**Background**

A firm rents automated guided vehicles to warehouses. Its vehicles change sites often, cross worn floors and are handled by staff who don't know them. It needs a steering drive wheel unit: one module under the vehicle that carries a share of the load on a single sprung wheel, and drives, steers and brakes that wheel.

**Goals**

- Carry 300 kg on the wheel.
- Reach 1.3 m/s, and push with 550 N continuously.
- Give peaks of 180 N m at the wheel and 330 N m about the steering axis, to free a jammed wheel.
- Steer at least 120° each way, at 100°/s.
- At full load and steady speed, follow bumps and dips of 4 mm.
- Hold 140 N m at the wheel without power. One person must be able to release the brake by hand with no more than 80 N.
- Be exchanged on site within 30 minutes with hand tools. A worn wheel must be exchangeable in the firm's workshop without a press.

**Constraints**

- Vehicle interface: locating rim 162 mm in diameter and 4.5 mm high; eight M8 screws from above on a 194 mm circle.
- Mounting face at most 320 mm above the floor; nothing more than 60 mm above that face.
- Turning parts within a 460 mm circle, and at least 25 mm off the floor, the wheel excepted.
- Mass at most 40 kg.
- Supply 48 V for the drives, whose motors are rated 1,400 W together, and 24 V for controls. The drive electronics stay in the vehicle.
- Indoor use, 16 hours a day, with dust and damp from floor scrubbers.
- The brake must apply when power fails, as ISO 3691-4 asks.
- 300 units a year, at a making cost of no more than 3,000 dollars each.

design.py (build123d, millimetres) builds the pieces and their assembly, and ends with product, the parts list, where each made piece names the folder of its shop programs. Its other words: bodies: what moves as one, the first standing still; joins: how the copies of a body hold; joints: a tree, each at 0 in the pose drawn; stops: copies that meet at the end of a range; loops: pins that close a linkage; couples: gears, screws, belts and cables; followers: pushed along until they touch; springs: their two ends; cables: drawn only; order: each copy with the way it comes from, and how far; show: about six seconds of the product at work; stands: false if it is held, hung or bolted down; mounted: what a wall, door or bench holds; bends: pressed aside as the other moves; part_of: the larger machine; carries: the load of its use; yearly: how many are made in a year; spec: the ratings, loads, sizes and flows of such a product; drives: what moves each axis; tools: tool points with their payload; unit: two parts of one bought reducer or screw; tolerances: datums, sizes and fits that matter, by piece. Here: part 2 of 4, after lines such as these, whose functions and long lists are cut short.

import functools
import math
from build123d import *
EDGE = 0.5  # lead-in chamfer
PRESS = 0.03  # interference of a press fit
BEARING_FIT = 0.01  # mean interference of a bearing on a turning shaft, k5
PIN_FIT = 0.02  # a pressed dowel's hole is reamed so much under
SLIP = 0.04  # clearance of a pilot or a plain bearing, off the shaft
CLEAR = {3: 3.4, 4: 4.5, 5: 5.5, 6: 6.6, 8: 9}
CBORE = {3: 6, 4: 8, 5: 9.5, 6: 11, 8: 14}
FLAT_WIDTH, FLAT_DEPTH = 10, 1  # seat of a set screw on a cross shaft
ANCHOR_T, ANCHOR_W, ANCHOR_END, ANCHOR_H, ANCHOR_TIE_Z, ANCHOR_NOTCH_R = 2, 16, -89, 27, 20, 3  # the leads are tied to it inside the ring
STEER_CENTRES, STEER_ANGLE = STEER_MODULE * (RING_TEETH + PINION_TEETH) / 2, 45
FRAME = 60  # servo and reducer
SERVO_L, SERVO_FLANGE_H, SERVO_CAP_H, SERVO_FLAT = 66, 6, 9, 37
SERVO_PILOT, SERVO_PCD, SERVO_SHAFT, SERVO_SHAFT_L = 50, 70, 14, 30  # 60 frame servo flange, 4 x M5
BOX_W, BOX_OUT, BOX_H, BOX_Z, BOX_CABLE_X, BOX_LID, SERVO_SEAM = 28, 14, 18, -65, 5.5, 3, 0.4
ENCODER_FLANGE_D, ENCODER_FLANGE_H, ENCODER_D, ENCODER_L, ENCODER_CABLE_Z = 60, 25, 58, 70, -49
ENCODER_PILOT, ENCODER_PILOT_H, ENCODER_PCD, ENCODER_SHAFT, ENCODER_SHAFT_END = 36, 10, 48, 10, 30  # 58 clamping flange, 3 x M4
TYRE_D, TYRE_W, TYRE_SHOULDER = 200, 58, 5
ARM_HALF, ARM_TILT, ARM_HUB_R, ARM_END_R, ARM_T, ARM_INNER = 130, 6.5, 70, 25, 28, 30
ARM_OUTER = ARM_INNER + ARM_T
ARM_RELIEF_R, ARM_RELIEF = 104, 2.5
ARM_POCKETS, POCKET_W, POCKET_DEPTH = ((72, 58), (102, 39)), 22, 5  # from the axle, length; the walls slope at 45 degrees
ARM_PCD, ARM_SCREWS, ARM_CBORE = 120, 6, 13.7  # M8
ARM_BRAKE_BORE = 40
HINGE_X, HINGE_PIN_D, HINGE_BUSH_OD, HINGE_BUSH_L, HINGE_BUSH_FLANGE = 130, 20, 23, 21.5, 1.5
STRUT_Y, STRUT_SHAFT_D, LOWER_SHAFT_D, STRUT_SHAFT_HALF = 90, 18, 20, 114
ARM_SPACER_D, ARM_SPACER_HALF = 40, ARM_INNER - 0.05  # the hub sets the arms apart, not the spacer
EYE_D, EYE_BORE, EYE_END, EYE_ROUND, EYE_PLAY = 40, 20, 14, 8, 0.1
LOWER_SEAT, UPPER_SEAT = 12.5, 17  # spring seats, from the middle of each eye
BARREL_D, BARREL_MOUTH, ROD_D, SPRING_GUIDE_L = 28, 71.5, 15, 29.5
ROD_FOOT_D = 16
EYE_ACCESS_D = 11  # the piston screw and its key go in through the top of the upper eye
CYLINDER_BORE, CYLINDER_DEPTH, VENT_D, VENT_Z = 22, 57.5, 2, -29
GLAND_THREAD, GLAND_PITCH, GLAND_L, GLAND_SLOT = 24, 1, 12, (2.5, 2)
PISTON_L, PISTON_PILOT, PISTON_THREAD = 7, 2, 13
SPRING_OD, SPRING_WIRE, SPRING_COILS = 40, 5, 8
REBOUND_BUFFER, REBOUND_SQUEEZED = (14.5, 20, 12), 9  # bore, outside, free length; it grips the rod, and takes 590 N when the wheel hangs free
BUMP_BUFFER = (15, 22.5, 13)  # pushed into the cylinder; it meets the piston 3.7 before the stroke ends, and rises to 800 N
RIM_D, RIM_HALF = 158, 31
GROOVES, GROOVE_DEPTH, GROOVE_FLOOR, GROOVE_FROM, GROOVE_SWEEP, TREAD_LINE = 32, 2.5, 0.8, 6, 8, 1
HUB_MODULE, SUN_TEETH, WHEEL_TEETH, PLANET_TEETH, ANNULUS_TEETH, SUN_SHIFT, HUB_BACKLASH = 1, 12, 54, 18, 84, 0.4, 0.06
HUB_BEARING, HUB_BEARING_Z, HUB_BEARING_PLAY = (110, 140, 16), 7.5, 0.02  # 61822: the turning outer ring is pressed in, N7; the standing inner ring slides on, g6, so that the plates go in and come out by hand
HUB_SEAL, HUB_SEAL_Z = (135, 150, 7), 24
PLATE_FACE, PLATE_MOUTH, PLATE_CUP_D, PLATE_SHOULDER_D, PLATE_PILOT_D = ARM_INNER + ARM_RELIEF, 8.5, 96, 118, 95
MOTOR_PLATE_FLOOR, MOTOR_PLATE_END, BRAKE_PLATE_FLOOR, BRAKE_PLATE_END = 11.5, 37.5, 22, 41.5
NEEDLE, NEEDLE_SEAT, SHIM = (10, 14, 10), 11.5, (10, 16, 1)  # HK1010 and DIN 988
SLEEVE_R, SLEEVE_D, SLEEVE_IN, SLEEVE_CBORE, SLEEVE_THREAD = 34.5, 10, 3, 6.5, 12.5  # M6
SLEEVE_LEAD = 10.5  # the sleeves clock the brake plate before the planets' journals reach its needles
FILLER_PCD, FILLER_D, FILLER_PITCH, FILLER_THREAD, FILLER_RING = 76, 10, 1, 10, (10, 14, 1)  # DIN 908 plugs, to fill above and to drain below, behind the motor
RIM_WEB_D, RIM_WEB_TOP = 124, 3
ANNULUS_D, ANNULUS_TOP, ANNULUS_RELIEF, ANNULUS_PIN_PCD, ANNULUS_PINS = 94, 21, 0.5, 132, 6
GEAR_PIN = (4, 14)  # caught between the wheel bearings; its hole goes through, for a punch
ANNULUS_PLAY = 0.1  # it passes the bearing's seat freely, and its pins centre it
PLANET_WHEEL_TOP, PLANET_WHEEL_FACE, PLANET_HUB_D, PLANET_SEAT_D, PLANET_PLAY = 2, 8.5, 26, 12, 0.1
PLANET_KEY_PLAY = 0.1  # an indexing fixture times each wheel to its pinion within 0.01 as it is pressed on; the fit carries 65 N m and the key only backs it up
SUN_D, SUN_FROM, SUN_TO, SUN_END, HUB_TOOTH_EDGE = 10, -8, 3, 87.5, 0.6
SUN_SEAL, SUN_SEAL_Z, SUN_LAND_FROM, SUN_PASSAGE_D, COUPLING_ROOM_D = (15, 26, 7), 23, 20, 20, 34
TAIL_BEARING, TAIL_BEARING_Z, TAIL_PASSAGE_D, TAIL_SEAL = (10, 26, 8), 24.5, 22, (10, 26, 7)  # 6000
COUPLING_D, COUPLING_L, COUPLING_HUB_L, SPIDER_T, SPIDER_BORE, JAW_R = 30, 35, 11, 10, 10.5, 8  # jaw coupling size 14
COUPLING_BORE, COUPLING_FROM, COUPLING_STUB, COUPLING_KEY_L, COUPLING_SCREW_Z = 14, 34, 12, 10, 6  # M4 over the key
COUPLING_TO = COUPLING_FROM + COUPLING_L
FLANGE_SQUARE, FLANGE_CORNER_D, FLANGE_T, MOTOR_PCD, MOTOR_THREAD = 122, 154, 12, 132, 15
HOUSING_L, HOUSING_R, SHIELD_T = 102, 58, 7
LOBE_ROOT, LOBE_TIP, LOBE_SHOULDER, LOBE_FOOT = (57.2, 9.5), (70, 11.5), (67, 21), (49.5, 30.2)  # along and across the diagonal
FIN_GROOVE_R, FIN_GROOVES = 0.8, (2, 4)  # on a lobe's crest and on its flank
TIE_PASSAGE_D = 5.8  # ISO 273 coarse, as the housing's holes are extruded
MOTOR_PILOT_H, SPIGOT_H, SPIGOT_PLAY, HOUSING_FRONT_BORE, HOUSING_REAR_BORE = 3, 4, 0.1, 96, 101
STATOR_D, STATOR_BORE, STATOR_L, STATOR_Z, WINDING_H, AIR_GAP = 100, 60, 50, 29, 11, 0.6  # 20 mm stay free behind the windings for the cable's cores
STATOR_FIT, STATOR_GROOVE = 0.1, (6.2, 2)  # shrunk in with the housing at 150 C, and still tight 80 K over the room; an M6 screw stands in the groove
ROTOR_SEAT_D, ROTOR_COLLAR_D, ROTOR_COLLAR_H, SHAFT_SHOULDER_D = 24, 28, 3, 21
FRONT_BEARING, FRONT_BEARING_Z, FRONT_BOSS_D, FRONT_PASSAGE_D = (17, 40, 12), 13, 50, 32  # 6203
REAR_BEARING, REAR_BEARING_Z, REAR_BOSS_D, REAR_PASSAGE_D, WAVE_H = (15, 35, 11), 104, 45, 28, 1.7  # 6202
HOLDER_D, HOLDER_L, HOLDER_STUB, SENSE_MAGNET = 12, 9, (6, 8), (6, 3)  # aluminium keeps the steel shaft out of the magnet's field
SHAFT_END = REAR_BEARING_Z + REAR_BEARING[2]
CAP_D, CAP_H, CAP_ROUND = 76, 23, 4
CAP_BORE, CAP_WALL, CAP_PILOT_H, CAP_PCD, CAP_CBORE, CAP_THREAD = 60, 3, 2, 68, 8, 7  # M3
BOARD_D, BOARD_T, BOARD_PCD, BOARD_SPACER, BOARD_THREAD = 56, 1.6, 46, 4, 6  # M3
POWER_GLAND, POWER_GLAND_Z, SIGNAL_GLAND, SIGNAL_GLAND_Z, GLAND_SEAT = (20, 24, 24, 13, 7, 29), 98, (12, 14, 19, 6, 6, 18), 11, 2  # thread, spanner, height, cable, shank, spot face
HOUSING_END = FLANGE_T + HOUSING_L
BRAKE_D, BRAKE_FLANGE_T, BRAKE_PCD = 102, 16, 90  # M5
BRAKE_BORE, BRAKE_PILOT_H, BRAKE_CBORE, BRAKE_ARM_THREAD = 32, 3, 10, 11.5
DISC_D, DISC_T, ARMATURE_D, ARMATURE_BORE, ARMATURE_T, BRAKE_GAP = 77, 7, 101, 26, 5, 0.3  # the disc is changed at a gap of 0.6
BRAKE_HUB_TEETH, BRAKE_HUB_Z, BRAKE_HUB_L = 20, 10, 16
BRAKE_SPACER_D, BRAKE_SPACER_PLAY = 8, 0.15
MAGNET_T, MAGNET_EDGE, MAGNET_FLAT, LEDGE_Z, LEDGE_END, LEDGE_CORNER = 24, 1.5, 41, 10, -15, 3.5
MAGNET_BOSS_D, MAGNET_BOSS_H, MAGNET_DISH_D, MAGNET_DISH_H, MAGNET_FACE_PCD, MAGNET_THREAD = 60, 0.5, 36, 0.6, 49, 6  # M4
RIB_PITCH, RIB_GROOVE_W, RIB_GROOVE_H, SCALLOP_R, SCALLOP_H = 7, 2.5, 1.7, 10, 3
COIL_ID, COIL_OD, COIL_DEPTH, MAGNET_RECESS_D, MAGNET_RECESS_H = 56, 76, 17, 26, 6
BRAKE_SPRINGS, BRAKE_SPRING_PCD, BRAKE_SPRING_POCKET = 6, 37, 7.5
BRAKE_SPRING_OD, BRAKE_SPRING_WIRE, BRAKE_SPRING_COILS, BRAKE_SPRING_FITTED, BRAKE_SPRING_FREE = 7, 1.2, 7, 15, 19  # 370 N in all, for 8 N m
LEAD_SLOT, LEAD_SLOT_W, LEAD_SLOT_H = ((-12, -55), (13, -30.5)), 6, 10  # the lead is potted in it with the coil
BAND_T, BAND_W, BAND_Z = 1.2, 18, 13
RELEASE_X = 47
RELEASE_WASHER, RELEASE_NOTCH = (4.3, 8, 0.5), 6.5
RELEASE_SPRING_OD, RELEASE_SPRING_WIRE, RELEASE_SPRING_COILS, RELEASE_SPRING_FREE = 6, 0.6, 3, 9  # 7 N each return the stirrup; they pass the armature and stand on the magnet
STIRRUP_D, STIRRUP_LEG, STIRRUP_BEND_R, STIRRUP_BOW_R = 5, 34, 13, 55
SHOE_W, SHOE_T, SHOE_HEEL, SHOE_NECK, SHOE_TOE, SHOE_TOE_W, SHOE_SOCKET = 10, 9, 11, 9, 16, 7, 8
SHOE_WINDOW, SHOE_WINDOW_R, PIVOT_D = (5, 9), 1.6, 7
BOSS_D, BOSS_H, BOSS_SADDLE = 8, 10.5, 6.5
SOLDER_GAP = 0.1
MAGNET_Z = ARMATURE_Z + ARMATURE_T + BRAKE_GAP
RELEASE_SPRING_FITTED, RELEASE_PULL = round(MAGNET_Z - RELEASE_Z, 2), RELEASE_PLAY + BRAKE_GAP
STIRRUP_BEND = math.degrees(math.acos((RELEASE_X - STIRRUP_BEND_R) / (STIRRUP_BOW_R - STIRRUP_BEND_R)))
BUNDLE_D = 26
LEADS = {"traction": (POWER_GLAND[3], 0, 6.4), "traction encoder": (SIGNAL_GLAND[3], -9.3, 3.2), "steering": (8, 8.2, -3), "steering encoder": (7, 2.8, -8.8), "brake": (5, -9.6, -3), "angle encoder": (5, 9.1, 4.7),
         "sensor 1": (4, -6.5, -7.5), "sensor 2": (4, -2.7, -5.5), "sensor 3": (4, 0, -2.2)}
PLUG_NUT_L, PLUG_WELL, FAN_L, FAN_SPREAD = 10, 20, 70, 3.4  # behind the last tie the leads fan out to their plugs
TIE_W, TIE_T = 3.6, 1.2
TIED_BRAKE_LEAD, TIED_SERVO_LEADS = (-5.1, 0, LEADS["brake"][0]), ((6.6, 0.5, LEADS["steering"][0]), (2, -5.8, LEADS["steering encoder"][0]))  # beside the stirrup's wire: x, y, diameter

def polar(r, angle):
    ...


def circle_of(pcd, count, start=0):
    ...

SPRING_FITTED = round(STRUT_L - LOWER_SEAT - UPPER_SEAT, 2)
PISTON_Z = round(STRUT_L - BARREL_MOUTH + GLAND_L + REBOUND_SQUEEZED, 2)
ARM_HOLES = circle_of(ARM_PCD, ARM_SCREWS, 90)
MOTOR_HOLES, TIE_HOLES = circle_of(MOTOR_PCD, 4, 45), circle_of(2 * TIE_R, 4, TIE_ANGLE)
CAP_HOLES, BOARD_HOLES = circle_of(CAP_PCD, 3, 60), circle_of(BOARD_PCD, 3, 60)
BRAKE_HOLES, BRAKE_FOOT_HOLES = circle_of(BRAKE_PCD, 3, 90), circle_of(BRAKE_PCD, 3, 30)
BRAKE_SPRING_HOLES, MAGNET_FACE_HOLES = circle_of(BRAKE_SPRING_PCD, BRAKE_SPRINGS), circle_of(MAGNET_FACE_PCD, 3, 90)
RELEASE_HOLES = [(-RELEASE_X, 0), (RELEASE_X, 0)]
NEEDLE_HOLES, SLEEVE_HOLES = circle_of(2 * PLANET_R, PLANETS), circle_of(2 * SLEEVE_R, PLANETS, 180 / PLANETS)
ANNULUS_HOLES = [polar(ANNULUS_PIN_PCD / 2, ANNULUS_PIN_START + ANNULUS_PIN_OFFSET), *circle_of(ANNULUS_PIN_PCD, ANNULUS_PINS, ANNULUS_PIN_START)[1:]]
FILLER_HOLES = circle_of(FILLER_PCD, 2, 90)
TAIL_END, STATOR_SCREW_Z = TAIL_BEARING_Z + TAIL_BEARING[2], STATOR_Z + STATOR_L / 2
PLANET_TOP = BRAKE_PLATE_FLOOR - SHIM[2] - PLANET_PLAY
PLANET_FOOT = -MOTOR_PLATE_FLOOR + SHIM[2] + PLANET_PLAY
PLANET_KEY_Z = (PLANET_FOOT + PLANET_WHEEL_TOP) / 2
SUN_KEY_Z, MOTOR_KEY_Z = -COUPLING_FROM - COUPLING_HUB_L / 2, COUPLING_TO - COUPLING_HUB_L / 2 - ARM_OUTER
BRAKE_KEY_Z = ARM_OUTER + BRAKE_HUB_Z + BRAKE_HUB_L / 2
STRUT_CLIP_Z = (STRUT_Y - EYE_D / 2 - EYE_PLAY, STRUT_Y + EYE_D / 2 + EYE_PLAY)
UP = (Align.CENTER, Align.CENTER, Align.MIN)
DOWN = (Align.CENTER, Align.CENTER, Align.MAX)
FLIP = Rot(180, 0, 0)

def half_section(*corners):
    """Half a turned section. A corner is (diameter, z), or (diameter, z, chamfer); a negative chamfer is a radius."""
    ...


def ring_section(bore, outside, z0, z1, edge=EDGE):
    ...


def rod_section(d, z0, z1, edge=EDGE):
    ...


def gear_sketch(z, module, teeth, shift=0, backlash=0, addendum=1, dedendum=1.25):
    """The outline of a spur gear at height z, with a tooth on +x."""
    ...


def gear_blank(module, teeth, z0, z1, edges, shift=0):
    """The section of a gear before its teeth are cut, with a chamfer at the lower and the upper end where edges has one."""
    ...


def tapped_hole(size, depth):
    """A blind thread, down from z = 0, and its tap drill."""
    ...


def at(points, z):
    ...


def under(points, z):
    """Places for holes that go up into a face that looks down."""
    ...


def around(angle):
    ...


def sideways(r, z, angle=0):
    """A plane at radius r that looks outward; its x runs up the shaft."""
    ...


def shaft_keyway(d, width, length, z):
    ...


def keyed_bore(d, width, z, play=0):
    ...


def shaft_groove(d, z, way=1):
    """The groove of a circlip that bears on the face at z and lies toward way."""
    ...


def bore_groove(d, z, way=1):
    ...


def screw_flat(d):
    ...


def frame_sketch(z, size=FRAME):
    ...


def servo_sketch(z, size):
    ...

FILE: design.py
def make_servo_case():
    with BuildPart() as case:
        extrude(frame_sketch(0), -SERVO_FLANGE_H)
        extrude(servo_sketch(-SERVO_FLANGE_H, FRAME - 1), SERVO_FLANGE_H + SERVO_CAP_H - SERVO_L)
        with Locations((0, 0, (SERVO_CAP_H - SERVO_FLANGE_H - SERVO_L) / 2)):  # flutes along both sides
            with GridLocations(FRAME - 1, SERVO_FLAT / 3, 2, 3):
                Cylinder(1, SERVO_L - SERVO_FLANGE_H - SERVO_CAP_H, mode=Mode.SUBTRACT)
        extrude(servo_sketch(-SERVO_L, FRAME), SERVO_CAP_H)
        revolve(half_section((0, 0), (SERVO_PILOT - SLIP, 0), (SERVO_PILOT - SLIP, 3, EDGE), (0, 3)), Axis.Z)
        revolve(half_section((0, 3), (15.05, 3), (15.05, -7), (50, -7), (50, -50), (10.05, -50), (10.05, -56), (44, -56), (44, 2 - SERVO_L), (0, 2 - SERVO_L)), Axis.Z, mode=Mode.SUBTRACT)
        with Locations(*circle_of(SERVO_PCD, 4, 45)):
            Hole(CLEAR[5] / 2, SERVO_FLANGE_H)
        for start, length, inset in ((-1, BOX_OUT - BOX_LID - SERVO_SEAM + 1, 0), (-1, BOX_OUT, SERVO_SEAM), (BOX_OUT - BOX_LID, BOX_LID, 0)):  # cable box, seam and lid
            with BuildSketch(Plane.XZ.offset(FRAME / 2 + start)):
                with Locations((0, BOX_Z + BOX_H / 2)):
                    RectangleRounded(BOX_W - 2 * inset, BOX_H - 2 * inset, 2.5)
            extrude(amount=length)
        chamfer(case.edges().group_by(Axis.Y)[0], 0.8)
        with BuildSketch(Plane.XY.offset(BOX_Z + BOX_H - SERVO_SEAM)):  # one oval collar round both cables
            with Locations((0, -(FRAME + BOX_OUT) / 2)):
                SlotCenterToCenter(2 * BOX_CABLE_X, 10.4)
        extrude(amount=1.5 + SERVO_SEAM)
        with Locations(*[(x, -(FRAME + BOX_OUT) / 2, BOX_Z + BOX_H) for x in (-BOX_CABLE_X, BOX_CABLE_X)]):
            Hole(4.1, 4)
    return case.part


def make_servo_screws():
    with BuildPart() as screws:
        with BuildSketch(Plane.XZ.offset(FRAME / 2 + BOX_OUT)):  # lid of the cable box
            with Locations((0, BOX_Z + BOX_H / 2)):
                with GridLocations(BOX_W - 5.5, BOX_H - 7, 2, 2):
                    Circle(1.9)
                    RegularPolygon(0.8, 6, mode=Mode.SUBTRACT)
        extrude(amount=1.2)
        with BuildSketch(Plane.XY.offset(SERVO_CAP_H - SERVO_L)):  # tie screws of the end cap
            for spacing in ((SERVO_FLAT + 2.4, FRAME - 4), (FRAME - 4, SERVO_FLAT + 2.4)):
                with GridLocations(*spacing, 2, 2):
                    Circle(1.2)
        extrude(amount=3.5)
        with Locations((FRAME / 2 - 13, -FRAME / 2, -SERVO_FLANGE_H / 2)):  # earth screw
            Cylinder(2, 1, rotation=(90, 0, 0), align=UP)
    return screws.part


def make_servo_stator():
    with BuildPart() as stator:
        revolve(half_section((31, -9, 2), (47, -9, 2), (47, -15), (50, -15), (50, -42), (47, -42), (47, -48, 2), (31, -48, 2), (31, -42), (29, -42), (29, -15), (31, -15)), Axis.Z)
    return stator.part


def make_servo_rotor():
    with BuildPart() as rotor:
        revolve(half_section((0, SERVO_SHAFT_L), (SERVO_SHAFT, SERVO_SHAFT_L, EDGE), (SERVO_SHAFT, 3), (15, 3), (15, -7.05), (19, -7.05), (19, -15), (28, -15), (28, -42), (14, -42), (14, -49.95), (10, -49.95), (10, -59), (34, -59), (34, -60), (0, -60)), Axis.Z)
    return rotor.part


def make_encoder_flange():
    with BuildPart() as flange:
        revolve(half_section((ENCODER_SHAFT, -ENCODER_FLANGE_H), (ENCODER_FLANGE_D, -ENCODER_FLANGE_H, EDGE), (ENCODER_FLANGE_D, 0, EDGE), (ENCODER_PILOT - SLIP, 0), (ENCODER_PILOT - SLIP, ENCODER_PILOT_H, EDGE), (ENCODER_SHAFT, ENCODER_PILOT_H)), Axis.Z)
        with Locations(*circle_of(ENCODER_PCD, 3, STEER_ANGLE)):
            Cylinder(2, 11, align=DOWN, mode=Mode.SUBTRACT)
    return flange.part


def make_encoder_can():
    with BuildPart() as can:
        revolve(half_section((0, -ENCODER_L), (ENCODER_D, -ENCODER_L, -2), (ENCODER_D, -ENCODER_FLANGE_H), (ENCODER_D - 4, -ENCODER_FLANGE_H), (ENCODER_D - 4, 2 - ENCODER_L), (0, 2 - ENCODER_L)), Axis.Z)
        with Locations(sideways(ENCODER_D / 2 - 1, ENCODER_CABLE_Z, 180)):  # cable bush
            Cylinder(4, 2.5, align=UP)
    return can.part


def make_encoder_shaft():
    d, disc = ENCODER_SHAFT - SLIP / 2, -ENCODER_FLANGE_H - 0.05
    with BuildPart() as shaft:
        revolve(half_section((0, ENCODER_SHAFT_END), (d, ENCODER_SHAFT_END, EDGE), (d, disc), (16, disc), (16, disc - 5), (44, disc - 5), (44, disc - 6), (0, disc - 6)), Axis.Z)
        with Locations((ENCODER_SHAFT / 2 - FLAT_DEPTH, 0, ENCODER_PILOT_H + 1)):
            Box(2, ENCODER_SHAFT, ENCODER_SHAFT_END, align=(Align.MIN, Align.CENTER, Align.MIN), mode=Mode.SUBTRACT)
    return shaft.part


# ---- Arms and struts
def arm_sketch():
    slope = math.degrees(math.acos((ARM_HUB_R - ARM_END_R) / ARM_HALF))
    hub, (x, y) = polar(ARM_HUB_R, slope), polar(ARM_END_R, slope)
    with BuildSketch() as outline:
        with BuildLine():
            for side in (-1, 1):
                ThreePointArc((-hub[0], side * hub[1]), (0, side * ARM_HUB_R), (hub[0], side * hub[1]))
                ThreePointArc((side * (ARM_HALF + x), y), (side * (ARM_HALF + ARM_END_R), 0), (side * (ARM_HALF + x), -y))
                for half in (-1, 1):
                    Line((side * hub[0], half * hub[1]), (side * (ARM_HALF + x), half * y))
        make_face()
    return outline.sketch


@functools.cache
def plain_arm():
    """What both arms share; z = 0 is the face toward the wheel."""
    with BuildPart() as arm:
        extrude(arm_sketch(), ARM_T)
        for x, d in ((ARM_HALF, HINGE_BUSH_OD), (-ARM_HALF, LOWER_SHAFT_D)):
            with Locations((x, 0)):
                Hole(d / 2)
        chamfer(arm.edges().group_by(Axis.Z)[-1] + arm.edges().group_by(Axis.Z)[0].filter_by(lambda e: e.is_closed), EDGE)
        Cylinder(ARM_RELIEF_R, ARM_RELIEF, align=UP, mode=Mode.SUBTRACT)
        for x, length in ARM_POCKETS:
            with BuildSketch(Plane.XY.offset(ARM_T)):
                with Locations((-x, 0), (x, 0)):
                    SlotOverall(length, POCKET_W, rotation=90)
            extrude(amount=-POCKET_DEPTH, taper=45, mode=Mode.SUBTRACT)
        with Locations(*at(ARM_HOLES, ARM_T)):
            CounterBoreHole(CLEAR[8] / 2, CBORE[8] / 2, ARM_CBORE)
    return arm.part


def make_brake_arm():
    seat = BRAKE_PLATE_END + EDGE - ARM_INNER
    with BuildPart() as arm:
        add(plain_arm())
        revolve(half_section((0, ARM_RELIEF), (PLATE_PILOT_D + 1, ARM_RELIEF), (PLATE_PILOT_D, ARM_RELIEF + EDGE), (PLATE_PILOT_D, seat), (ARM_BRAKE_BORE, seat), (ARM_BRAKE_BORE, ARM_T - EDGE), (ARM_BRAKE_BORE + 1, ARM_T), (0, ARM_T)), Axis.Z, mode=Mode.SUBTRACT)
        with Locations(*at(BRAKE_FOOT_HOLES, ARM_T)):
            add(tapped_hole(5, BRAKE_ARM_THREAD), mode=Mode.SUBTRACT)
    return arm.part


def make_motor_arm():
    with BuildPart() as arm:
        add(plain_arm())
        revolve(half_section((0, ARM_RELIEF), (PLATE_PILOT_D + 1, ARM_RELIEF), (PLATE_PILOT_D, ARM_RELIEF + EDGE), (PLATE_PILOT_D, ARM_T - EDGE), (PLATE_PILOT_D + 1, ARM_T), (0, ARM_T)), Axis.Z, mode=Mode.SUBTRACT)
        with Locations(*at(MOTOR_HOLES, ARM_T)):
            add(tapped_hole(8, MOTOR_THREAD), mode=Mode.SUBTRACT)
    return arm.part


def make_hinge_pin():
    with BuildPart() as pin:
        revolve(rod_section(HINGE_PIN_D - SLIP, -ARM_OUTER, ARM_OUTER, 1), Axis.Z)
        extrude(screw_flat(HINGE_PIN_D), 2, mode=Mode.SUBTRACT)
    return pin.part


def make_upper_shaft():
    with BuildPart() as shaft:
        revolve(rod_section(STRUT_SHAFT_D - SLIP, -STRUT_SHAFT_HALF, STRUT_SHAFT_HALF), Axis.Z)
        for side in (-1, 1):
            for z, way in zip(STRUT_CLIP_Z, (-1, 1)):
                revolve(shaft_groove(STRUT_SHAFT_D, side * z, side * way), Axis.Z, mode=Mode.SUBTRACT)
        extrude(screw_flat(STRUT_SHAFT_D), 2, mode=Mode.SUBTRACT)
    return shaft.part


def make_lower_shaft():
    with BuildPart() as shaft:
        revolve(rod_section(STRUT_SHAFT_D - SLIP, -STRUT_SHAFT_HALF, STRUT_SHAFT_HALF), Axis.Z)
        revolve(rod_section(LOWER_SHAFT_D - SLIP, -STRUT_CLIP_Z[0], STRUT_CLIP_Z[0], 0.3), Axis.Z)
        for side in (-1, 1):
            revolve(shaft_groove(STRUT_SHAFT_D, side * STRUT_CLIP_Z[1], side), Axis.Z, mode=Mode.SUBTRACT)
        extrude(screw_flat(LOWER_SHAFT_D), 2, mode=Mode.SUBTRACT)
    return shaft.part


def make_arm_spacer():
    with BuildPart() as spacer:
        revolve(ring_section(LOWER_SHAFT_D, ARM_SPACER_D, -ARM_SPACER_HALF, ARM_SPACER_HALF), Axis.Z)
        with Locations(sideways(0, 0)):  # set screw
            Cylinder(3, ARM_SPACER_D, align=UP, mode=Mode.SUBTRACT)
    return spacer.part


def make_strut_cylinder():
    mouth, seat = -BARREL_MOUTH, GLAND_L - BARREL_MOUTH
    relief = GLAND_THREAD + 0.4
    with BuildPart() as cylinder:
        revolve(half_section((EYE_ACCESS_D, EYE_END), (EYE_D, EYE_END, -EYE_ROUND), (EYE_D, -UPPER_SEAT, EDGE), (BARREL_D, -UPPER_SEAT), (BARREL_D, mouth, EDGE), (GLAND_THREAD, mouth), (GLAND_THREAD, seat - 2), (relief, seat - 2), (relief, seat), (CYLINDER_BORE, seat), (CYLINDER_BORE, mouth + CYLINDER_DEPTH), (EYE_ACCESS_D, mouth + CYLINDER_DEPTH)), Axis.Z)
        with Locations(Plane.XZ):
            Hole(EYE_BORE / 2)
        with Locations(sideways(0, VENT_Z, 90)):
            Cylinder(VENT_D / 2, BARREL_D, align=UP, mode=Mode.SUBTRACT)
    return cylinder.part


def make_strut_rod():
    d, foot, top = ROD_D - SLIP, LOWER_SEAT + SPRING_GUIDE_L - 1, PISTON_Z + PISTON_PILOT
    with BuildPart() as rod:
        revolve(half_section((0, -EYE_END), (EYE_D, -EYE_END, -EYE_ROUND), (EYE_D, LOWER_SEAT, EDGE), (ROD_FOOT_D + PRESS, LOWER_SEAT), (ROD_FOOT_D + PRESS, foot - 1), (d, foot), (d, top, EDGE), (0, top)), Axis.Z)
        with Locations(Plane.XZ):
            Hole(EYE_BORE / 2)
        with Locations((0, 0, top)):
            add(tapped_hole(6, PISTON_THREAD), mode=Mode.SUBTRACT)
    return rod.part


def make_spring_guide():
    with BuildPart() as guide:
        revolve(ring_section(ROD_FOOT_D, BARREL_D, 0, SPRING_GUIDE_L), Axis.Z)
    return guide.part


def make_rod_gland():
    with BuildPart() as gland:
        revolve(ring_section(ROD_D, GLAND_THREAD, 0, GLAND_L), Axis.Z)
        Box(2 * GLAND_THREAD, *GLAND_SLOT, align=UP, mode=Mode.SUBTRACT)  # for the driver
    return gland.part


def make_strut_piston():
    d = CYLINDER_BORE - 2 * SLIP
    with BuildPart() as piston:
        revolve(half_section((ROD_D, 0, 0.3), (d, 0, 0.3), (d, PISTON_L, EDGE), (CLEAR[6], PISTON_L), (CLEAR[6], PISTON_PILOT), (ROD_D, PISTON_PILOT)), Axis.Z)
    return piston.part


def make_bump_buffer():
    with BuildPart() as buffer:
        revolve(ring_section(BUMP_BUFFER[0], BUMP_BUFFER[1], 0, BUMP_BUFFER[2]), Axis.Z)
    return buffer.part


def make_rebound_buffer():
    """As the strut's spring squeezes it when the wheel hangs free."""
    bore, outside, free = REBOUND_BUFFER
    with BuildPart() as buffer:
        revolve(ring_section(bore, math.sqrt(bore**2 + (outside**2 - bore**2) * free / REBOUND_SQUEEZED), 0, REBOUND_SQUEEZED), Axis.Z)
    return buffer.part


def coil_spring(outside, wire, length):
    with BuildPart() as spring:
        Cylinder(outside / 2, length, align=UP)
        Hole(outside / 2 - wire)
    return spring.part


def make_strut_spring():
    return coil_spring(SPRING_OD, SPRING_WIRE, SPRING_FITTED)


# ---- Wheel and hub gears
def make_rim():
    seat, mouth = HUB_BEARING[1] - PRESS, HUB_SEAL[1]
    with BuildPart() as rim:
        revolve(half_section((mouth, -RIM_HALF, EDGE), (RIM_D, -RIM_HALF, EDGE), (RIM_D, RIM_HALF, EDGE), (mouth, RIM_HALF, EDGE), (mouth, HUB_SEAL_Z), (seat, HUB_SEAL_Z, EDGE), (seat, RIM_WEB_TOP), (RIM_WEB_D, RIM_WEB_TOP, EDGE),
                             (RIM_WEB_D, -HUB_BEARING_Z, EDGE), (seat, -HUB_BEARING_Z), (seat, -HUB_SEAL_Z, EDGE), (mouth, -HUB_SEAL_Z)), Axis.Z)
        with Locations(*ANNULUS_HOLES):
            Hole((GEAR_PIN[0] - PIN_FIT) / 2)
    return rim.part


def tread_sketch(height):
    """A tread groove's outline at a height over its floor, which rises to the tread at the groove's point."""
    length, half = TYRE_W / 2 + 1 - GROOVE_FROM, GROOVE_FLOOR / 2 + height
    rise = Vector(-GROOVE_DEPTH, 0, length).normalized()
    with BuildSketch(Plane(origin=(TYRE_D / 2 - 0.2, 0, GROOVE_FROM), x_dir=rise, z_dir=(rise.Z, 0, -rise.X)).offset(height)) as outline:
        with BuildLine():
            back, front = [ThreePointArc((length, GROOVE_SWEEP / 2 + y), (0.4 * length, GROOVE_SWEEP / 5 + y), (-height / 2, -GROOVE_SWEEP / 2 + y)) for y in (half, -half)]
            Line(back @ 0, front @ 0)
            Line(back @ 1, front @ 1)
        make_face()
    return outline.sketch


def make_tyre():
    with BuildPart() as groove:
        loft([tread_sketch(0), tread_sketch(GROOVE_DEPTH + 1)], ruled=True)
    with BuildPart() as tyre:
        revolve(half_section((RIM_D, -TYRE_W / 2), (TYRE_D, -TYRE_W / 2, -TYRE_SHOULDER), (TYRE_D, -TREAD_LINE), (TYRE_D - TREAD_LINE, 0), (TYRE_D, TREAD_LINE), (TYRE_D, TYRE_W / 2, -TYRE_SHOULDER), (RIM_D, TYRE_W / 2)), Axis.Z)
        with Locations(*[around(360 * k / GROOVES) * side for k in range(GROOVES) for side in (Rot(), FLIP)]):
            add(groove.part, mode=Mode.SUBTRACT)
    return tyre.part


def plain_plate(floor, end, sleeve_seat):
    """What both side plates share: bearing seat, seal land, flange, pilot, and the seats of the planets and sleeves."""
    seat, shoulder, pilot = HUB_BEARING[0] - HUB_BEARING_PLAY, HUB_BEARING_Z + HUB_BEARING[2], PLATE_PILOT_D - SLIP
    with BuildPart() as plate:
        revolve(half_section((0, floor), (PLATE_CUP_D, floor), (PLATE_CUP_D, PLATE_MOUTH, EDGE), (seat, PLATE_MOUTH, 1), (seat, shoulder), (PLATE_SHOULDER_D, shoulder), (PLATE_SHOULDER_D, HUB_SEAL_Z),
                             (HUB_SEAL[0], HUB_SEAL_Z, 1), (HUB_SEAL[0], PLATE_FACE, 1), (pilot, PLATE_FACE), (pilot, end, EDGE), (0, end)), Axis.Z)
        with Locations(*at(ARM_HOLES, shoulder)):
            Cylinder(4, PLATE_FACE - shoulder, align=UP, mode=Mode.SUBTRACT)
        for points, d, depth in ((NEEDLE_HOLES, NEEDLE[1] - PRESS, NEEDLE_SEAT), (SLEEVE_HOLES, SLEEVE_D, sleeve_seat)):
            with Locations(*at(points, floor)):
                Cylinder(d / 2, depth, align=UP, mode=Mode.SUBTRACT)
    return plate.part


def make_motor_plate():
    seat, floor, mouth = SUN_SEAL[1], MOTOR_PLATE_FLOOR, SUN_SEAL_Z + SUN_SEAL[2]
    with BuildPart() as plate:
        add(plain_plate(floor, MOTOR_PLATE_END, SLEEVE_IN))
        revolve(half_section((0, floor), (SUN_PASSAGE_D, floor), (SUN_PASSAGE_D, SUN_SEAL_Z), (seat, SUN_SEAL_Z), (seat, mouth, EDGE), (COUPLING_ROOM_D, mouth), (COUPLING_ROOM_D, MOTOR_PLATE_END - EDGE),
                             (COUPLING_ROOM_D + 1, MOTOR_PLATE_END), (0, MOTOR_PLATE_END)), Axis.Z, mode=Mode.SUBTRACT)
        with Locations(*under(SLEEVE_HOLES, floor + SLEEVE_IN)):
            add(tapped_hole(6, SLEEVE_THREAD), mode=Mode.SUBTRACT)
        with Locations(*at(FILLER_HOLES, MOTOR_PLATE_END)):
            CounterBoreHole((FILLER_D - FILLER_PITCH) / 2, FILLER_D / 2, FILLER_THREAD)
    return plate.part


def make_brake_plate():
    seat, floor = TAIL_BEARING[1], BRAKE_PLATE_FLOOR
    with BuildPart() as plate:
        add(plain_plate(floor, BRAKE_PLATE_END, SLEEVE_LEAD))
        revolve(half_section((0, floor), (TAIL_PASSAGE_D, floor), (TAIL_PASSAGE_D, TAIL_BEARING_Z), (seat, TAIL_BEARING_Z), (seat, BRAKE_PLATE_END - EDGE), (seat + 1, BRAKE_PLATE_END), (0, BRAKE_PLATE_END)), Axis.Z, mode=Mode.SUBTRACT)
        revolve(bore_groove(seat, TAIL_END), Axis.Z, mode=Mode.SUBTRACT)
        with Locations(*at(SLEEVE_HOLES, BRAKE_PLATE_END)):
            CounterBoreHole(CLEAR[6] / 2, CBORE[6] / 2, SLEEVE_CBORE)
    return plate.part


def make_hub_sleeve():
    with BuildPart() as sleeve:
        revolve(ring_section(CLEAR[6], SLEEVE_D - SLIP / 2, 0, SLEEVE_IN + MOTOR_PLATE_FLOOR + BRAKE_PLATE_FLOOR + SLEEVE_LEAD, 0.3), Axis.Z)
    return sleeve.part


def annulus_sketch(z):
    """The room inside the internal gear: a tooth gap lies on +x."""
    return gear_sketch(z, HUB_MODULE, ANNULUS_TEETH, backlash=-HUB_BACKLASH, addendum=1.25, dedendum=0.8)


def make_internal_gear():
    d, face = HUB_BEARING[1] - PRESS - ANNULUS_PLAY, HUB_BEARING_Z - ANNULUS_RELIEF
    with BuildPart() as gear:
        revolve(half_section((0, RIM_WEB_TOP), (d, RIM_WEB_TOP, EDGE), (d, HUB_BEARING_Z), (RIM_WEB_D, HUB_BEARING_Z), (RIM_WEB_D, face), (ANNULUS_D, face), (ANNULUS_D, ANNULUS_TOP, EDGE), (0, ANNULUS_TOP)), Axis.Z)
        extrude(annulus_sketch(0), 2 * ANNULUS_TOP, mode=Mode.SUBTRACT)
        with Locations(*ANNULUS_HOLES):
            Hole((GEAR_PIN[0] - PIN_FIT) / 2)
    return gear.part


def make_planet_pinion():
    journal, seat = NEEDLE[0] - BEARING_FIT, PLANET_SEAT_D + PRESS
    foot, top = -MOTOR_PLATE_FLOOR - NEEDLE[2], BRAKE_PLATE_FLOOR + NEEDLE[2]
    with BuildPart() as pinion:
        extrude(gear_sketch(PLANET_WHEEL_TOP, HUB_MODULE, PLANET_TEETH, backlash=HUB_BACKLASH), PLANET_TOP - PLANET_WHEEL_TOP)
        revolve(gear_blank(HUB_MODULE, PLANET_TEETH, PLANET_WHEEL_TOP, PLANET_TOP, (0, HUB_TOOTH_EDGE)), Axis.Z, mode=Mode.INTERSECT)
        revolve(half_section((0, foot), (journal, foot, EDGE), (journal, PLANET_FOOT), (seat, PLANET_FOOT, 0.3), (seat, PLANET_TOP), (journal, PLANET_TOP), (journal, top, EDGE), (0, top)), Axis.Z)
        extrude(shaft_keyway(PLANET_SEAT_D, 4, 10, PLANET_KEY_Z), 4, mode=Mode.SUBTRACT)
    return pinion.part


def make_planet_wheel():
    face = PLANET_WHEEL_TOP - PLANET_WHEEL_FACE
    with BuildPart() as wheel:
        extrude(gear_sketch(face, HUB_MODULE, WHEEL_TEETH, -SUN_SHIFT, HUB_BACKLASH), PLANET_WHEEL_FACE)
        revolve(half_section((0, PLANET_FOOT), (PLANET_HUB_D, PLANET_FOOT, EDGE), (PLANET_HUB_D, face), (0, face)), Axis.Z)
        Hole(PLANET_SEAT_D / 2)
        chamfer(wheel.edges().filter_by(GeomType.CIRCLE).filter_by(lambda e: abs(e.radius - PLANET_SEAT_D / 2) < 0.01 and e.is_closed), EDGE)
        extrude(keyed_bore(PLANET_SEAT_D, 4, PLANET_FOOT, PLANET_KEY_PLAY), PLANET_WHEEL_TOP - PLANET_FOOT, mode=Mode.SUBTRACT)
    return wheel.part


def make_sun_shaft():
    stub, end, land = COUPLING_BORE - SLIP / 2, -COUPLING_FROM - COUPLING_STUB, SUN_SEAL[0]
    hub, tail = ARM_OUTER + BRAKE_HUB_Z, SUN_D + BEARING_FIT
    with BuildPart() as shaft:
        extrude(gear_sketch(SUN_FROM, HUB_MODULE, SUN_TEETH, SUN_SHIFT, HUB_BACKLASH), SUN_TO - SUN_FROM)
        revolve(gear_blank(HUB_MODULE, SUN_TEETH, SUN_FROM, SUN_TO, (0, HUB_TOOTH_EDGE), SUN_SHIFT), Axis.Z, mode=Mode.INTERSECT)
        revolve(half_section((0, end), (stub, end, EDGE), (stub, -COUPLING_FROM), (land, -COUPLING_FROM, 0.2), (land, -SUN_LAND_FROM),
                             (tail, -SUN_LAND_FROM), (tail, TAIL_END), (SUN_D - SLIP / 2, TAIL_END), (SUN_D - SLIP / 2, SUN_END, 0.8), (0, SUN_END)), Axis.Z)
        for z, way in ((TAIL_BEARING_Z, -1), (TAIL_END, 1), (hub, -1), (hub + BRAKE_HUB_L, 1)):
            revolve(shaft_groove(SUN_D, z, way), Axis.Z, mode=Mode.SUBTRACT)
        extrude(shaft_keyway(COUPLING_BORE, 5, COUPLING_KEY_L, SUN_KEY_Z), 5, mode=Mode.SUBTRACT)
        extrude(shaft_keyway(SUN_D, 3, 10, BRAKE_KEY_Z), 3, mode=Mode.SUBTRACT)
    return shaft.part


def jaw_sketch(z, count):
    """The jaws of one hub, or of both; each covers an eighth of the circle."""
    with BuildSketch(Plane.XY.offset(z)) as jaws:
        with PolarLocations(0, count, 45):
            Polygon((0, 0), polar(COUPLING_D, -22.5), polar(COUPLING_D, 22.5), align=None)
        Circle(COUPLING_D / 2, mode=Mode.INTERSECT)
        Circle(JAW_R, mode=Mode.SUBTRACT)
    return jaws.sketch

def make_coupling_hub():
    with BuildPart() as hub:
        revolve(half_section((COUPLING_BORE, 0, 0.2), (COUPLING_D, 0, 0.3), (COUPLING_D, COUPLING_HUB_L), (COUPLING_BORE, COUPLING_HUB_L)), Axis.Z)
        extrude(jaw_sketch(COUPLING_HUB_L, 2), (COUPLING_L + SPIDER_T) / 2 - COUPLING_HUB_L, dir=(0, 0, 1))
        extrude(keyed_bore(COUPLING_BORE, 5, 0), COUPLING_HUB_L, mode=Mode.SUBTRACT)
        with Locations(sideways(0, COUPLING_SCREW_Z)):  # set screw
            Cylinder(2, COUPLING_D, align=UP, mode=Mode.SUBTRACT)
    return hub.part


def make_coupling_spider():
    with BuildPart() as spider:
        Cylinder(COUPLING_D / 2, SPIDER_T)
        Hole(SPIDER_BORE / 2)
        extrude(jaw_sketch(0, 4), SPIDER_T, both=True, mode=Mode.SUBTRACT)
        with PolarLocations(COUPLING_D / 2 - 3, 4):  # studs that keep it off the hubs' faces
            Cylinder(1.5, COUPLING_L - 2 * COUPLING_HUB_L)
    return spider.part


# ---- Traction motor
def flange_sketch():
    with BuildSketch() as outline:
        Rectangle(FLANGE_SQUARE, FLANGE_SQUARE)
        Circle(FLANGE_CORNER_D / 2, mode=Mode.INTERSECT)
    return outline.sketch


def make_motor_flange():
    pilot, spigot, seat = PLATE_PILOT_D - SLIP, HOUSING_FRONT_BORE - SPIGOT_PLAY, FRONT_BEARING[1]
    boss, top = FRONT_BEARING_Z + FRONT_BEARING[2], FLANGE_T + SPIGOT_H
    with BuildPart() as flange:
        extrude(flange_sketch(), FLANGE_T)
        revolve(half_section((0, -MOTOR_PILOT_H), (pilot, -MOTOR_PILOT_H, EDGE), (pilot, 0), (spigot, FLANGE_T), (spigot, top, EDGE), (FRONT_BOSS_D, top), (FRONT_BOSS_D, boss, EDGE), (0, boss)), Axis.Z)
        revolve(half_section((0, -MOTOR_PILOT_H), (FRONT_PASSAGE_D, -MOTOR_PILOT_H), (FRONT_PASSAGE_D, FRONT_BEARING_Z), (seat, FRONT_BEARING_Z), (seat, boss - EDGE), (seat + 1, boss), (0, boss)), Axis.Z, mode=Mode.SUBTRACT)
        with Locations(*MOTOR_HOLES):
            Hole(CLEAR[8] / 2)
        with Locations(*TIE_HOLES):
            Hole(2.5)
    return flange.part


def motor_sketch(z, fins=False):
    """A round jacket with two lobes at each corner; the flange screws are reached between them."""
    lobe = [Vector(p) for p in (LOBE_ROOT, LOBE_TIP, LOBE_SHOULDER, LOBE_FOOT)]
    grooves = [a + (b - a) * ((k + 1) / (n + 1)) for a, b, n in zip(lobe[1:], lobe[2:], FIN_GROOVES) for k in range(n)]
    places = [(side, Rot(0, 0, a)) for side in (-1, 1) for a in range(45, 360, 90)]
    with BuildSketch(Plane.XY.offset(z)) as outline:
        Circle(HOUSING_R)
        for side, turn in places:
            with Locations(turn):
                Polygon(*[(p.X, side * p.Y) for p in (lobe[0] * 0.9, *lobe, lobe[3] * 0.9)][::side], align=None)
        fillet(outline.vertices().filter_by(lambda v: abs(Vector(v).length - HOUSING_R) < 0.1), 3.5)
        fillet(outline.vertices().filter_by(lambda v: Vector(v).length > HOUSING_R + 8), 1.5)
        if fins:
            with Locations(*[turn * Pos(p.X, side * p.Y) for side, turn in places for p in grooves]):
                Circle(FIN_GROOVE_R, mode=Mode.SUBTRACT)
    return outline.sketch


def make_motor_housing():
    shoulder, seat = STATOR_Z - FLANGE_T, STATOR_D - STATOR_FIT
    with BuildPart() as housing:
        extrude(motor_sketch(0, fins=True), HOUSING_L)
        revolve(half_section((0, 0), (HOUSING_FRONT_BORE + 1, 0), (HOUSING_FRONT_BORE, EDGE), (HOUSING_FRONT_BORE, shoulder), (seat, shoulder), (seat, shoulder + STATOR_L), (HOUSING_REAR_BORE, shoulder + STATOR_L + 2),
                             (HOUSING_REAR_BORE, HOUSING_L - EDGE), (HOUSING_REAR_BORE + 1, HOUSING_L), (0, HOUSING_L)), Axis.Z, mode=Mode.SUBTRACT)
        with Locations(*TIE_HOLES):
            Hole(TIE_PASSAGE_D / 2)
        with Locations(sideways(HOUSING_R, POWER_GLAND_Z - FLANGE_T)):
            CounterBoreHole(POWER_GLAND[0] / 2, POWER_GLAND[5] / 2, GLAND_SEAT, HOUSING_R / 2)
        with Locations(sideways(HOUSING_R, STATOR_SCREW_Z - FLANGE_T)):
            Hole(3, HOUSING_R / 2)
    return housing.part


def make_motor_shield():
    spigot, pilot, seat, top = HOUSING_REAR_BORE - SPIGOT_PLAY, CAP_BORE - SLIP, REAR_BEARING[1], SHIELD_T + CAP_PILOT_H
    boss = REAR_BEARING_Z - HOUSING_END
    floor = boss + REAR_BEARING[2] + WAVE_H
    with BuildPart() as shield:
        extrude(motor_sketch(0), SHIELD_T)
        revolve(half_section((0, boss), (REAR_BOSS_D, boss, EDGE), (REAR_BOSS_D, -SPIGOT_H), (spigot, -SPIGOT_H, EDGE), (spigot, 0), (pilot, SHIELD_T), (pilot, top, EDGE), (0, top)), Axis.Z)
        revolve(half_section((0, boss), (seat + 1, boss), (seat, boss + EDGE), (seat, floor), (REAR_PASSAGE_D, floor), (REAR_PASSAGE_D, floor + 1), (HOLDER_D + 1, floor + 1), (HOLDER_D + 1, top), (0, top)), Axis.Z, mode=Mode.SUBTRACT)
        with Locations(*TIE_HOLES):
            Hole(CLEAR[5] / 2)
        for points, z, depth in ((CAP_HOLES, SHIELD_T, CAP_THREAD), (BOARD_HOLES, top, BOARD_THREAD)):
            with Locations(*at(points, z)):
                add(tapped_hole(3, depth), mode=Mode.SUBTRACT)
    return shield.part


def make_motor_cap():
    with BuildPart() as cap:
        revolve(half_section((CAP_BORE, 0, EDGE), (CAP_D, 0, 0.3), (CAP_D, CAP_H, -CAP_ROUND), (0, CAP_H), (0, CAP_H - CAP_WALL), (CAP_BORE, CAP_H - CAP_WALL)), Axis.Z)
        with Locations(*at(CAP_HOLES, CAP_H)):
            CounterBoreHole(CLEAR[3] / 2, CBORE[3] / 2, CAP_CBORE)
        with Locations(sideways(CAP_D / 2, SIGNAL_GLAND_Z)):
            CounterBoreHole(SIGNAL_GLAND[0] / 2, SIGNAL_GLAND[5] / 2, GLAND_SEAT, CAP_D / 3)
    return cap.part


def make_motor_shaft():
    stub, shoulder = COUPLING_BORE - SLIP / 2, COUPLING_TO - ARM_OUTER
    front, seat = FRONT_BEARING_Z + FRONT_BEARING[2], ROTOR_SEAT_D - SLIP
    collar, floor = STATOR_Z - ROTOR_COLLAR_H, SHAFT_END - HOLDER_STUB[1] - 1
    front_d, rear_d = FRONT_BEARING[0] + BEARING_FIT, REAR_BEARING[0] + BEARING_FIT
    with BuildPart() as shaft:
        revolve(half_section((0, shoulder - COUPLING_STUB), (stub, shoulder - COUPLING_STUB, EDGE), (stub, shoulder), (front_d, shoulder, EDGE), (front_d, front), (SHAFT_SHOULDER_D, front), (SHAFT_SHOULDER_D, collar), (ROTOR_COLLAR_D, collar),
                             (ROTOR_COLLAR_D, STATOR_Z), (seat, STATOR_Z), (seat, STATOR_Z + STATOR_L, EDGE), (SHAFT_SHOULDER_D - 1, STATOR_Z + STATOR_L), (SHAFT_SHOULDER_D - 1, REAR_BEARING_Z), (rear_d, REAR_BEARING_Z), (rear_d, SHAFT_END, EDGE),
                             (HOLDER_STUB[0], SHAFT_END), (HOLDER_STUB[0], floor), (0, floor)), Axis.Z)
        extrude(shaft_keyway(COUPLING_BORE, 5, COUPLING_KEY_L, MOTOR_KEY_Z), 5, mode=Mode.SUBTRACT)
    return shaft.part


def make_magnet_holder():
    stub, pocket, floor = HOLDER_STUB[0] - SLIP, SENSE_MAGNET[0] + SOLDER_GAP, HOLDER_L - SENSE_MAGNET[1]
    with BuildPart() as holder:
        revolve(half_section((0, -HOLDER_STUB[1]), (stub, -HOLDER_STUB[1], EDGE), (stub, 0), (HOLDER_D, 0, 0.3), (HOLDER_D, HOLDER_L, EDGE), (pocket, HOLDER_L), (pocket, floor), (0, floor)), Axis.Z)
    return holder.part


def make_stator():
    with BuildPart() as stack:
        Cylinder(STATOR_D / 2, STATOR_L, align=UP)
        Hole(STATOR_BORE / 2)
        with Locations((STATOR_D / 2, 0)):
            Box(2 * STATOR_GROOVE[1], STATOR_GROOVE[0], STATOR_L, align=UP, mode=Mode.SUBTRACT)
        with PolarLocations(STATOR_BORE / 2, 12, 15):  # slot mouths
            Box(3, 2, STATOR_L, align=UP, mode=Mode.SUBTRACT)
    return stack.part


def make_windings():
    with BuildPart() as windings:
        for z in (-WINDING_H, STATOR_L):
            revolve(ring_section(STATOR_BORE + 4, STATOR_D - 8, z, z + WINDING_H, 3), Axis.Z)
        with Locations((0, 0, -WINDING_H), (0, 0, STATOR_L + WINDING_H)):
            with PolarLocations((STATOR_D + STATOR_BORE) / 4, 12, 15):  # between the coils
                Box(STATOR_D / 4, 1.5, 1.5 * WINDING_H, mode=Mode.SUBTRACT)
    return windings.part


def make_rotor():
    r = STATOR_BORE / 2 - AIR_GAP
    with BuildPart() as rotor:
        Cylinder(r, STATOR_L, align=UP)
        Hole(ROTOR_SEAT_D / 2)
        with PolarLocations(r, 10):  # between the magnets
            Box(6, 1, STATOR_L, align=UP, mode=Mode.SUBTRACT)
        with PolarLocations(0.65 * r, 5, 18):
            Hole(4.5)
    return rotor.part


def make_sense_magnet():
    with BuildPart() as magnet:
        revolve(rod_section(SENSE_MAGNET[0], 0, SENSE_MAGNET[1], 0.2), Axis.Z)
    return magnet.part


def make_encoder_board():
    with BuildPart() as board:
        Cylinder(BOARD_D / 2, BOARD_T, align=UP)
        with Locations(*BOARD_HOLES):
            Hole(1.6)
    return board.part


def make_board_spacer():
    with BuildPart() as spacer:
        revolve(ring_section(3.2, 6, 0, BOARD_SPACER, 0.2), Axis.Z)
    return spacer.part


def make_wave_washer():
    def crest(r):
        rise = (WAVE_H - 0.4) / 2
        return Edge.make_spline([(*polar(r, a), rise + rise * math.cos(math.radians(3 * a))) for a in range(0, 360, 10)], periodic=True)

    with BuildPart() as washer:
        extrude(Face.make_surface_from_curves(crest(29 / 2), crest(34.6 / 2)), amount=0.4, dir=(0, 0, 1))
    return washer.part


def cable_gland(thread, spanner, height, cable, shank):
    hexagon, dome = 5, 11.5
    with BuildPart() as gland:
        with BuildSketch(Plane.XY, Plane.XY.offset(dome - hexagon)):
            RegularPolygon(spanner / 2, 6, major_radius=False)
        extrude(amount=hexagon)
        revolve(half_section((0, -shank), (thread, -shank, 0.7), (thread, dome), (spanner - 0.5, dome), (spanner - 0.5, height, -3.5), (0, height)), Axis.Z)
        Hole(cable / 2 + 0.1)
    return gland.part


def make_power_gland():
    return cable_gland(*POWER_GLAND[:5])


def make_signal_gland():
    return cable_gland(*SIGNAL_GLAND[:5])


# ---- Brake
def make_brake_flange():
    pilot = ARM_BRAKE_BORE - SLIP
    with BuildPart() as flange:
        revolve(half_section((BRAKE_BORE, -BRAKE_PILOT_H, EDGE), (pilot, -BRAKE_PILOT_H, EDGE), (pilot, 0), (BRAKE_D, 0, EDGE), (BRAKE_D, BRAKE_FLANGE_T, EDGE), (BRAKE_BORE, BRAKE_FLANGE_T, EDGE)), Axis.Z)
        with Locations(*at(BRAKE_FOOT_HOLES, BRAKE_FLANGE_T)):
            CounterBoreHole(CLEAR[5] / 2, CBORE[5] / 2, BRAKE_CBORE)
        with Locations(*BRAKE_HOLES):
            Hole(2.5)
    return flange.part


def make_brake_hub():
    with BuildPart() as hub:
        extrude(gear_sketch(0, HUB_MODULE, BRAKE_HUB_TEETH, backlash=HUB_BACKLASH), BRAKE_HUB_L)
        Hole(SUN_D / 2)
        chamfer(hub.edges().filter_by(GeomType.CIRCLE).filter_by(lambda e: e.is_closed), 0.3)
        extrude(keyed_bore(SUN_D, 3, 0), BRAKE_HUB_L, mode=Mode.SUBTRACT)
    return hub.part


def make_brake_disc():
    lining = DISC_D - 22
    with BuildPart() as disc:
        revolve(half_section((0, 1), (lining, 1), (lining, 0), (DISC_D, 0), (DISC_D, DISC_T), (lining, DISC_T), (lining, DISC_T - 1), (0, DISC_T - 1)), Axis.Z)
        extrude(gear_sketch(0, HUB_MODULE, BRAKE_HUB_TEETH, backlash=-HUB_BACKLASH, addendum=1.1, dedendum=0.55), DISC_T, mode=Mode.SUBTRACT)
    return disc.part


def armature_sketch():
    with BuildSketch() as outline:
        Circle(ARMATURE_D / 2)
        Circle(ARMATURE_BORE / 2, mode=Mode.SUBTRACT)
        for x, y in RELEASE_HOLES:  # notches for the release bolts and their springs
            SlotCenterPoint((1.5 * x, y), (x, y), RELEASE_NOTCH, mode=Mode.SUBTRACT)
    return outline.sketch


def make_armature():
    with BuildPart() as armature:
        extrude(armature_sketch(), ARMATURE_T)
        with Locations(*BRAKE_HOLES):
            Hole((BRAKE_SPACER_D + BRAKE_SPACER_PLAY) / 2)
    return armature.part


def make_brake_spacer():
    with BuildPart() as spacer:
        revolve(ring_section(CLEAR[5], BRAKE_SPACER_D, 0, MAGNET_Z - BRAKE_FLANGE_T, 0.2), Axis.Z)
    return spacer.part


def rib_grooves():
    """The middle lines of the grooves between the ribs; they run out at the rim and stop at the boss."""
    stop, lines = (MAGNET_BOSS_D + RIB_GROOVE_W) / 2 + EDGE, []
    for x in (k * RIB_PITCH for k in range(-5, 6)):
        out = math.sqrt((BRAKE_D / 2 + RIB_GROOVE_W) ** 2 - x**2)
        lines += [((x, side * out), (x, side * math.sqrt(stop**2 - x**2))) for side in (-1, 1)] if abs(x) < stop else [((x, -out), (x, out))]
    return lines


def slots(lines, width, z):
    with BuildSketch(Plane.XY.offset(z)) as sketch:
        for a, b in lines:
            SlotCenterPoint((Vector(a) + Vector(b)) / 2, b, width)
    return sketch.sketch


def make_brake_magnet():
    dish, ribs = MAGNET_T - MAGNET_DISH_H, MAGNET_T - MAGNET_BOSS_H
    with BuildPart() as magnet:
        revolve(half_section((0, MAGNET_RECESS_H), (MAGNET_RECESS_D, MAGNET_RECESS_H), (MAGNET_RECESS_D, 0), (BRAKE_D, 0, EDGE), (BRAKE_D, ribs, MAGNET_EDGE), (MAGNET_BOSS_D, ribs), (MAGNET_BOSS_D, MAGNET_T), (MAGNET_DISH_D, MAGNET_T), (MAGNET_DISH_D, dish), (0, dish)), Axis.Z)
        revolve(half_section((COIL_ID, 0), (COIL_OD, 0), (COIL_OD, COIL_DEPTH), (COIL_ID, COIL_DEPTH)), Axis.Z, mode=Mode.SUBTRACT)
        extrude(slots([LEAD_SLOT], LEAD_SLOT_W, 0), LEAD_SLOT_H, dir=(0, 0, 1), mode=Mode.SUBTRACT)
        with Locations(*BRAKE_SPRING_HOLES):
            Cylinder(BRAKE_SPRING_POCKET / 2, BRAKE_SPRING_FITTED - BRAKE_GAP, align=UP, mode=Mode.SUBTRACT)
        with BuildSketch(Plane.XY.offset(LEDGE_Z)):  # ledges for the release shoes
            with Locations(*[(side * (MAGNET_FLAT + BRAKE_D / 4), LEDGE_END + BRAKE_D / 2) for side in (-1, 1)]):
                RectangleRounded(BRAKE_D / 2, BRAKE_D, LEDGE_CORNER)
        extrude(amount=MAGNET_T, mode=Mode.SUBTRACT)
        extrude(slots(rib_grooves(), RIB_GROOVE_W, MAGNET_T), RIB_GROOVE_H, dir=(0, 0, -1), mode=Mode.SUBTRACT)
        with Locations(*at(BRAKE_HOLES, MAGNET_T)):
            CounterBoreHole(CLEAR[5] / 2, SCALLOP_R, SCALLOP_H)
        with Locations(*RELEASE_HOLES):
            Hole(CLEAR[4] / 2)
        with Locations(*at(MAGNET_FACE_HOLES, MAGNET_T)):
            add(tapped_hole(4, MAGNET_THREAD), mode=Mode.SUBTRACT)
    return magnet.part


def make_brake_coil():
    with BuildPart() as coil:
        revolve(ring_section(COIL_ID + 0.3, COIL_OD - 0.3, 1, COIL_DEPTH), Axis.Z)
    return coil.part


def make_brake_spring():
    return coil_spring(BRAKE_SPRING_OD, BRAKE_SPRING_WIRE, BRAKE_SPRING_FITTED)


def make_release_spring():
    return coil_spring(RELEASE_SPRING_OD, RELEASE_SPRING_WIRE, RELEASE_SPRING_FITTED)


def make_dust_band():
    outside = BRAKE_D + 2 * BAND_T
    with BuildPart() as band:
        revolve(half_section((BRAKE_D, 0), (outside, 0, -0.8), (outside, 4), (outside - 1, 5), (outside - 1, BAND_W - 5), (outside, BAND_W - 4), (outside, BAND_W, -0.8), (BRAKE_D, BAND_W)), Axis.Z)
    return band.part


def make_stirrup():
    foot = SHOE_TOE - SHOE_SOCKET
    with BuildPart() as stirrup:
        with BuildLine() as path:
            leg = Line((RELEASE_X, foot), (RELEASE_X, STIRRUP_LEG))
            for radius, angle in ((STIRRUP_BEND_R, STIRRUP_BEND), (STIRRUP_BOW_R, 180 - 2 * STIRRUP_BEND), (STIRRUP_BEND_R, STIRRUP_BEND)):
                leg = JernArc(leg @ 1, leg % 1, radius, angle)
            Line(leg @ 1, (-RELEASE_X, foot))
        with BuildSketch(Plane(origin=(RELEASE_X, foot, 0), z_dir=(0, 1, 0))):
            Circle(STIRRUP_D / 2)
        sweep(path=path.line)
    return stirrup.part


def shoe_sketch():
    with BuildSketch() as outline:
        half = [(SHOE_W / 2, -SHOE_HEEL), (SHOE_W / 2, SHOE_NECK), (SHOE_TOE_W / 2, SHOE_TOE)]
        Polygon(*half, *[(-x, y) for x, y in half[::-1]], align=None)
    return outline.sketch


def make_release_shoe():
    with BuildPart() as shoe:
        extrude(shoe_sketch(), SHOE_T / 2, both=True)
        with BuildSketch():
            RectangleRounded(*SHOE_WINDOW, SHOE_WINDOW_R)
        extrude(amount=SHOE_T, both=True, mode=Mode.SUBTRACT)
        with Locations(Plane.YZ):
            Hole(PIVOT_D / 2)
        with Locations(sideways(SHOE_TOE, 0, 90)):
            Cylinder((STIRRUP_D + SOLDER_GAP) / 2, SHOE_SOCKET, align=DOWN, mode=Mode.SUBTRACT)
    return shoe.part


def make_release_pivot():
    with BuildPart() as pivot:
        revolve(rod_section(PIVOT_D - SLIP, -SHOE_W / 2, SHOE_W / 2, 0.3), Axis.Z)
        with Locations(Plane.YZ):
            Hole(2)
    return pivot.part


def make_lever_boss():
    with BuildPart() as boss:
        revolve(rod_section(BOSS_D, 0, BOSS_H), Axis.Z)
        Box(2 * BOSS_D, STIRRUP_D + SOLDER_GAP, BOSS_SADDLE, align=UP, mode=Mode.SUBTRACT)
        Hole(2)  # M4, for a loose release rod
    return boss.part


# ---- Harness
def cable_tie(head, *strands):
    """Drawn tight round its strands (x, y, diameter); the head sits on the first, at that angle."""
    with BuildPart() as tie:
        for grow, mode in ((TIE_T, Mode.ADD), (0, Mode.SUBTRACT)):
            with BuildSketch():
                for x, y, d in strands:
                    with Locations((x, y)):
                        Circle(d / 2 + grow)
                if len(strands) > 1:
                    make_hull()
            extrude(amount=TIE_W / 2, both=True, mode=mode)
        with Locations(around(head) * Pos(strands[0][2] / 2 + TIE_T / 2, 0)):
            Box(4, 5, 5, align=(Align.MIN, Align.CENTER, Align.CENTER))
    return tie.part


def make_brake_lead_tie():
    return cable_tie(-90, (0, 0, STIRRUP_D), TIED_BRAKE_LEAD)


def make_servo_lead_tie():
    return cable_tie(110, (0, 0, STIRRUP_D), *TIED_SERVO_LEADS)


def make_bundle_tie():
    return cable_tie(0, (0, 0, BUNDLE_D))


def make_anchor_tie():
    neck = ANCHOR_W / 2 - ANCHOR_NOTCH_R
    return cable_tie(0, (0, 0, BUNDLE_D), *[(-(BUNDLE_D + ANCHOR_T) / 2, side * (neck - ANCHOR_T / 4), 1.5 * ANCHOR_T) for side in (-1, 1)])


def make_cable_plug(d, length, nose, lead):
    """The lead enters at z = 0; the coupling ring and the keyed cup are at the far end."""
    well, ring, cup = LEADS[lead][0] + 0.2, length - 0.42 * d, 0.73 * nose
    with BuildPart() as plug:
        revolve(half_section((0, PLUG_WELL), (well, PLUG_WELL), (well, 0), (0.85 * d, 0, 0.08 * d), (0.85 * d, PLUG_NUT_L), (0.95 * d, PLUG_NUT_L), (0.95 * d, ring - 0.3 * d), (d, ring - 0.3 * d), (d, ring, EDGE),
                             (nose, ring), (nose, length, 0.4), (cup, length), (cup, ring), (0, ring)), Axis.Z)
        with Locations((cup / 2, 0, ring)):  # key
            Box(0.1 * nose, 0.1 * nose, length - ring - 0.5, align=UP)
    return plug.part


# ---- Standard parts
def socket(size, z):
    with BuildSketch(Plane.XY.offset(z)) as hexagon:
        RegularPolygon(size / 2, 6, major_radius=False)
    return hexagon.sketch
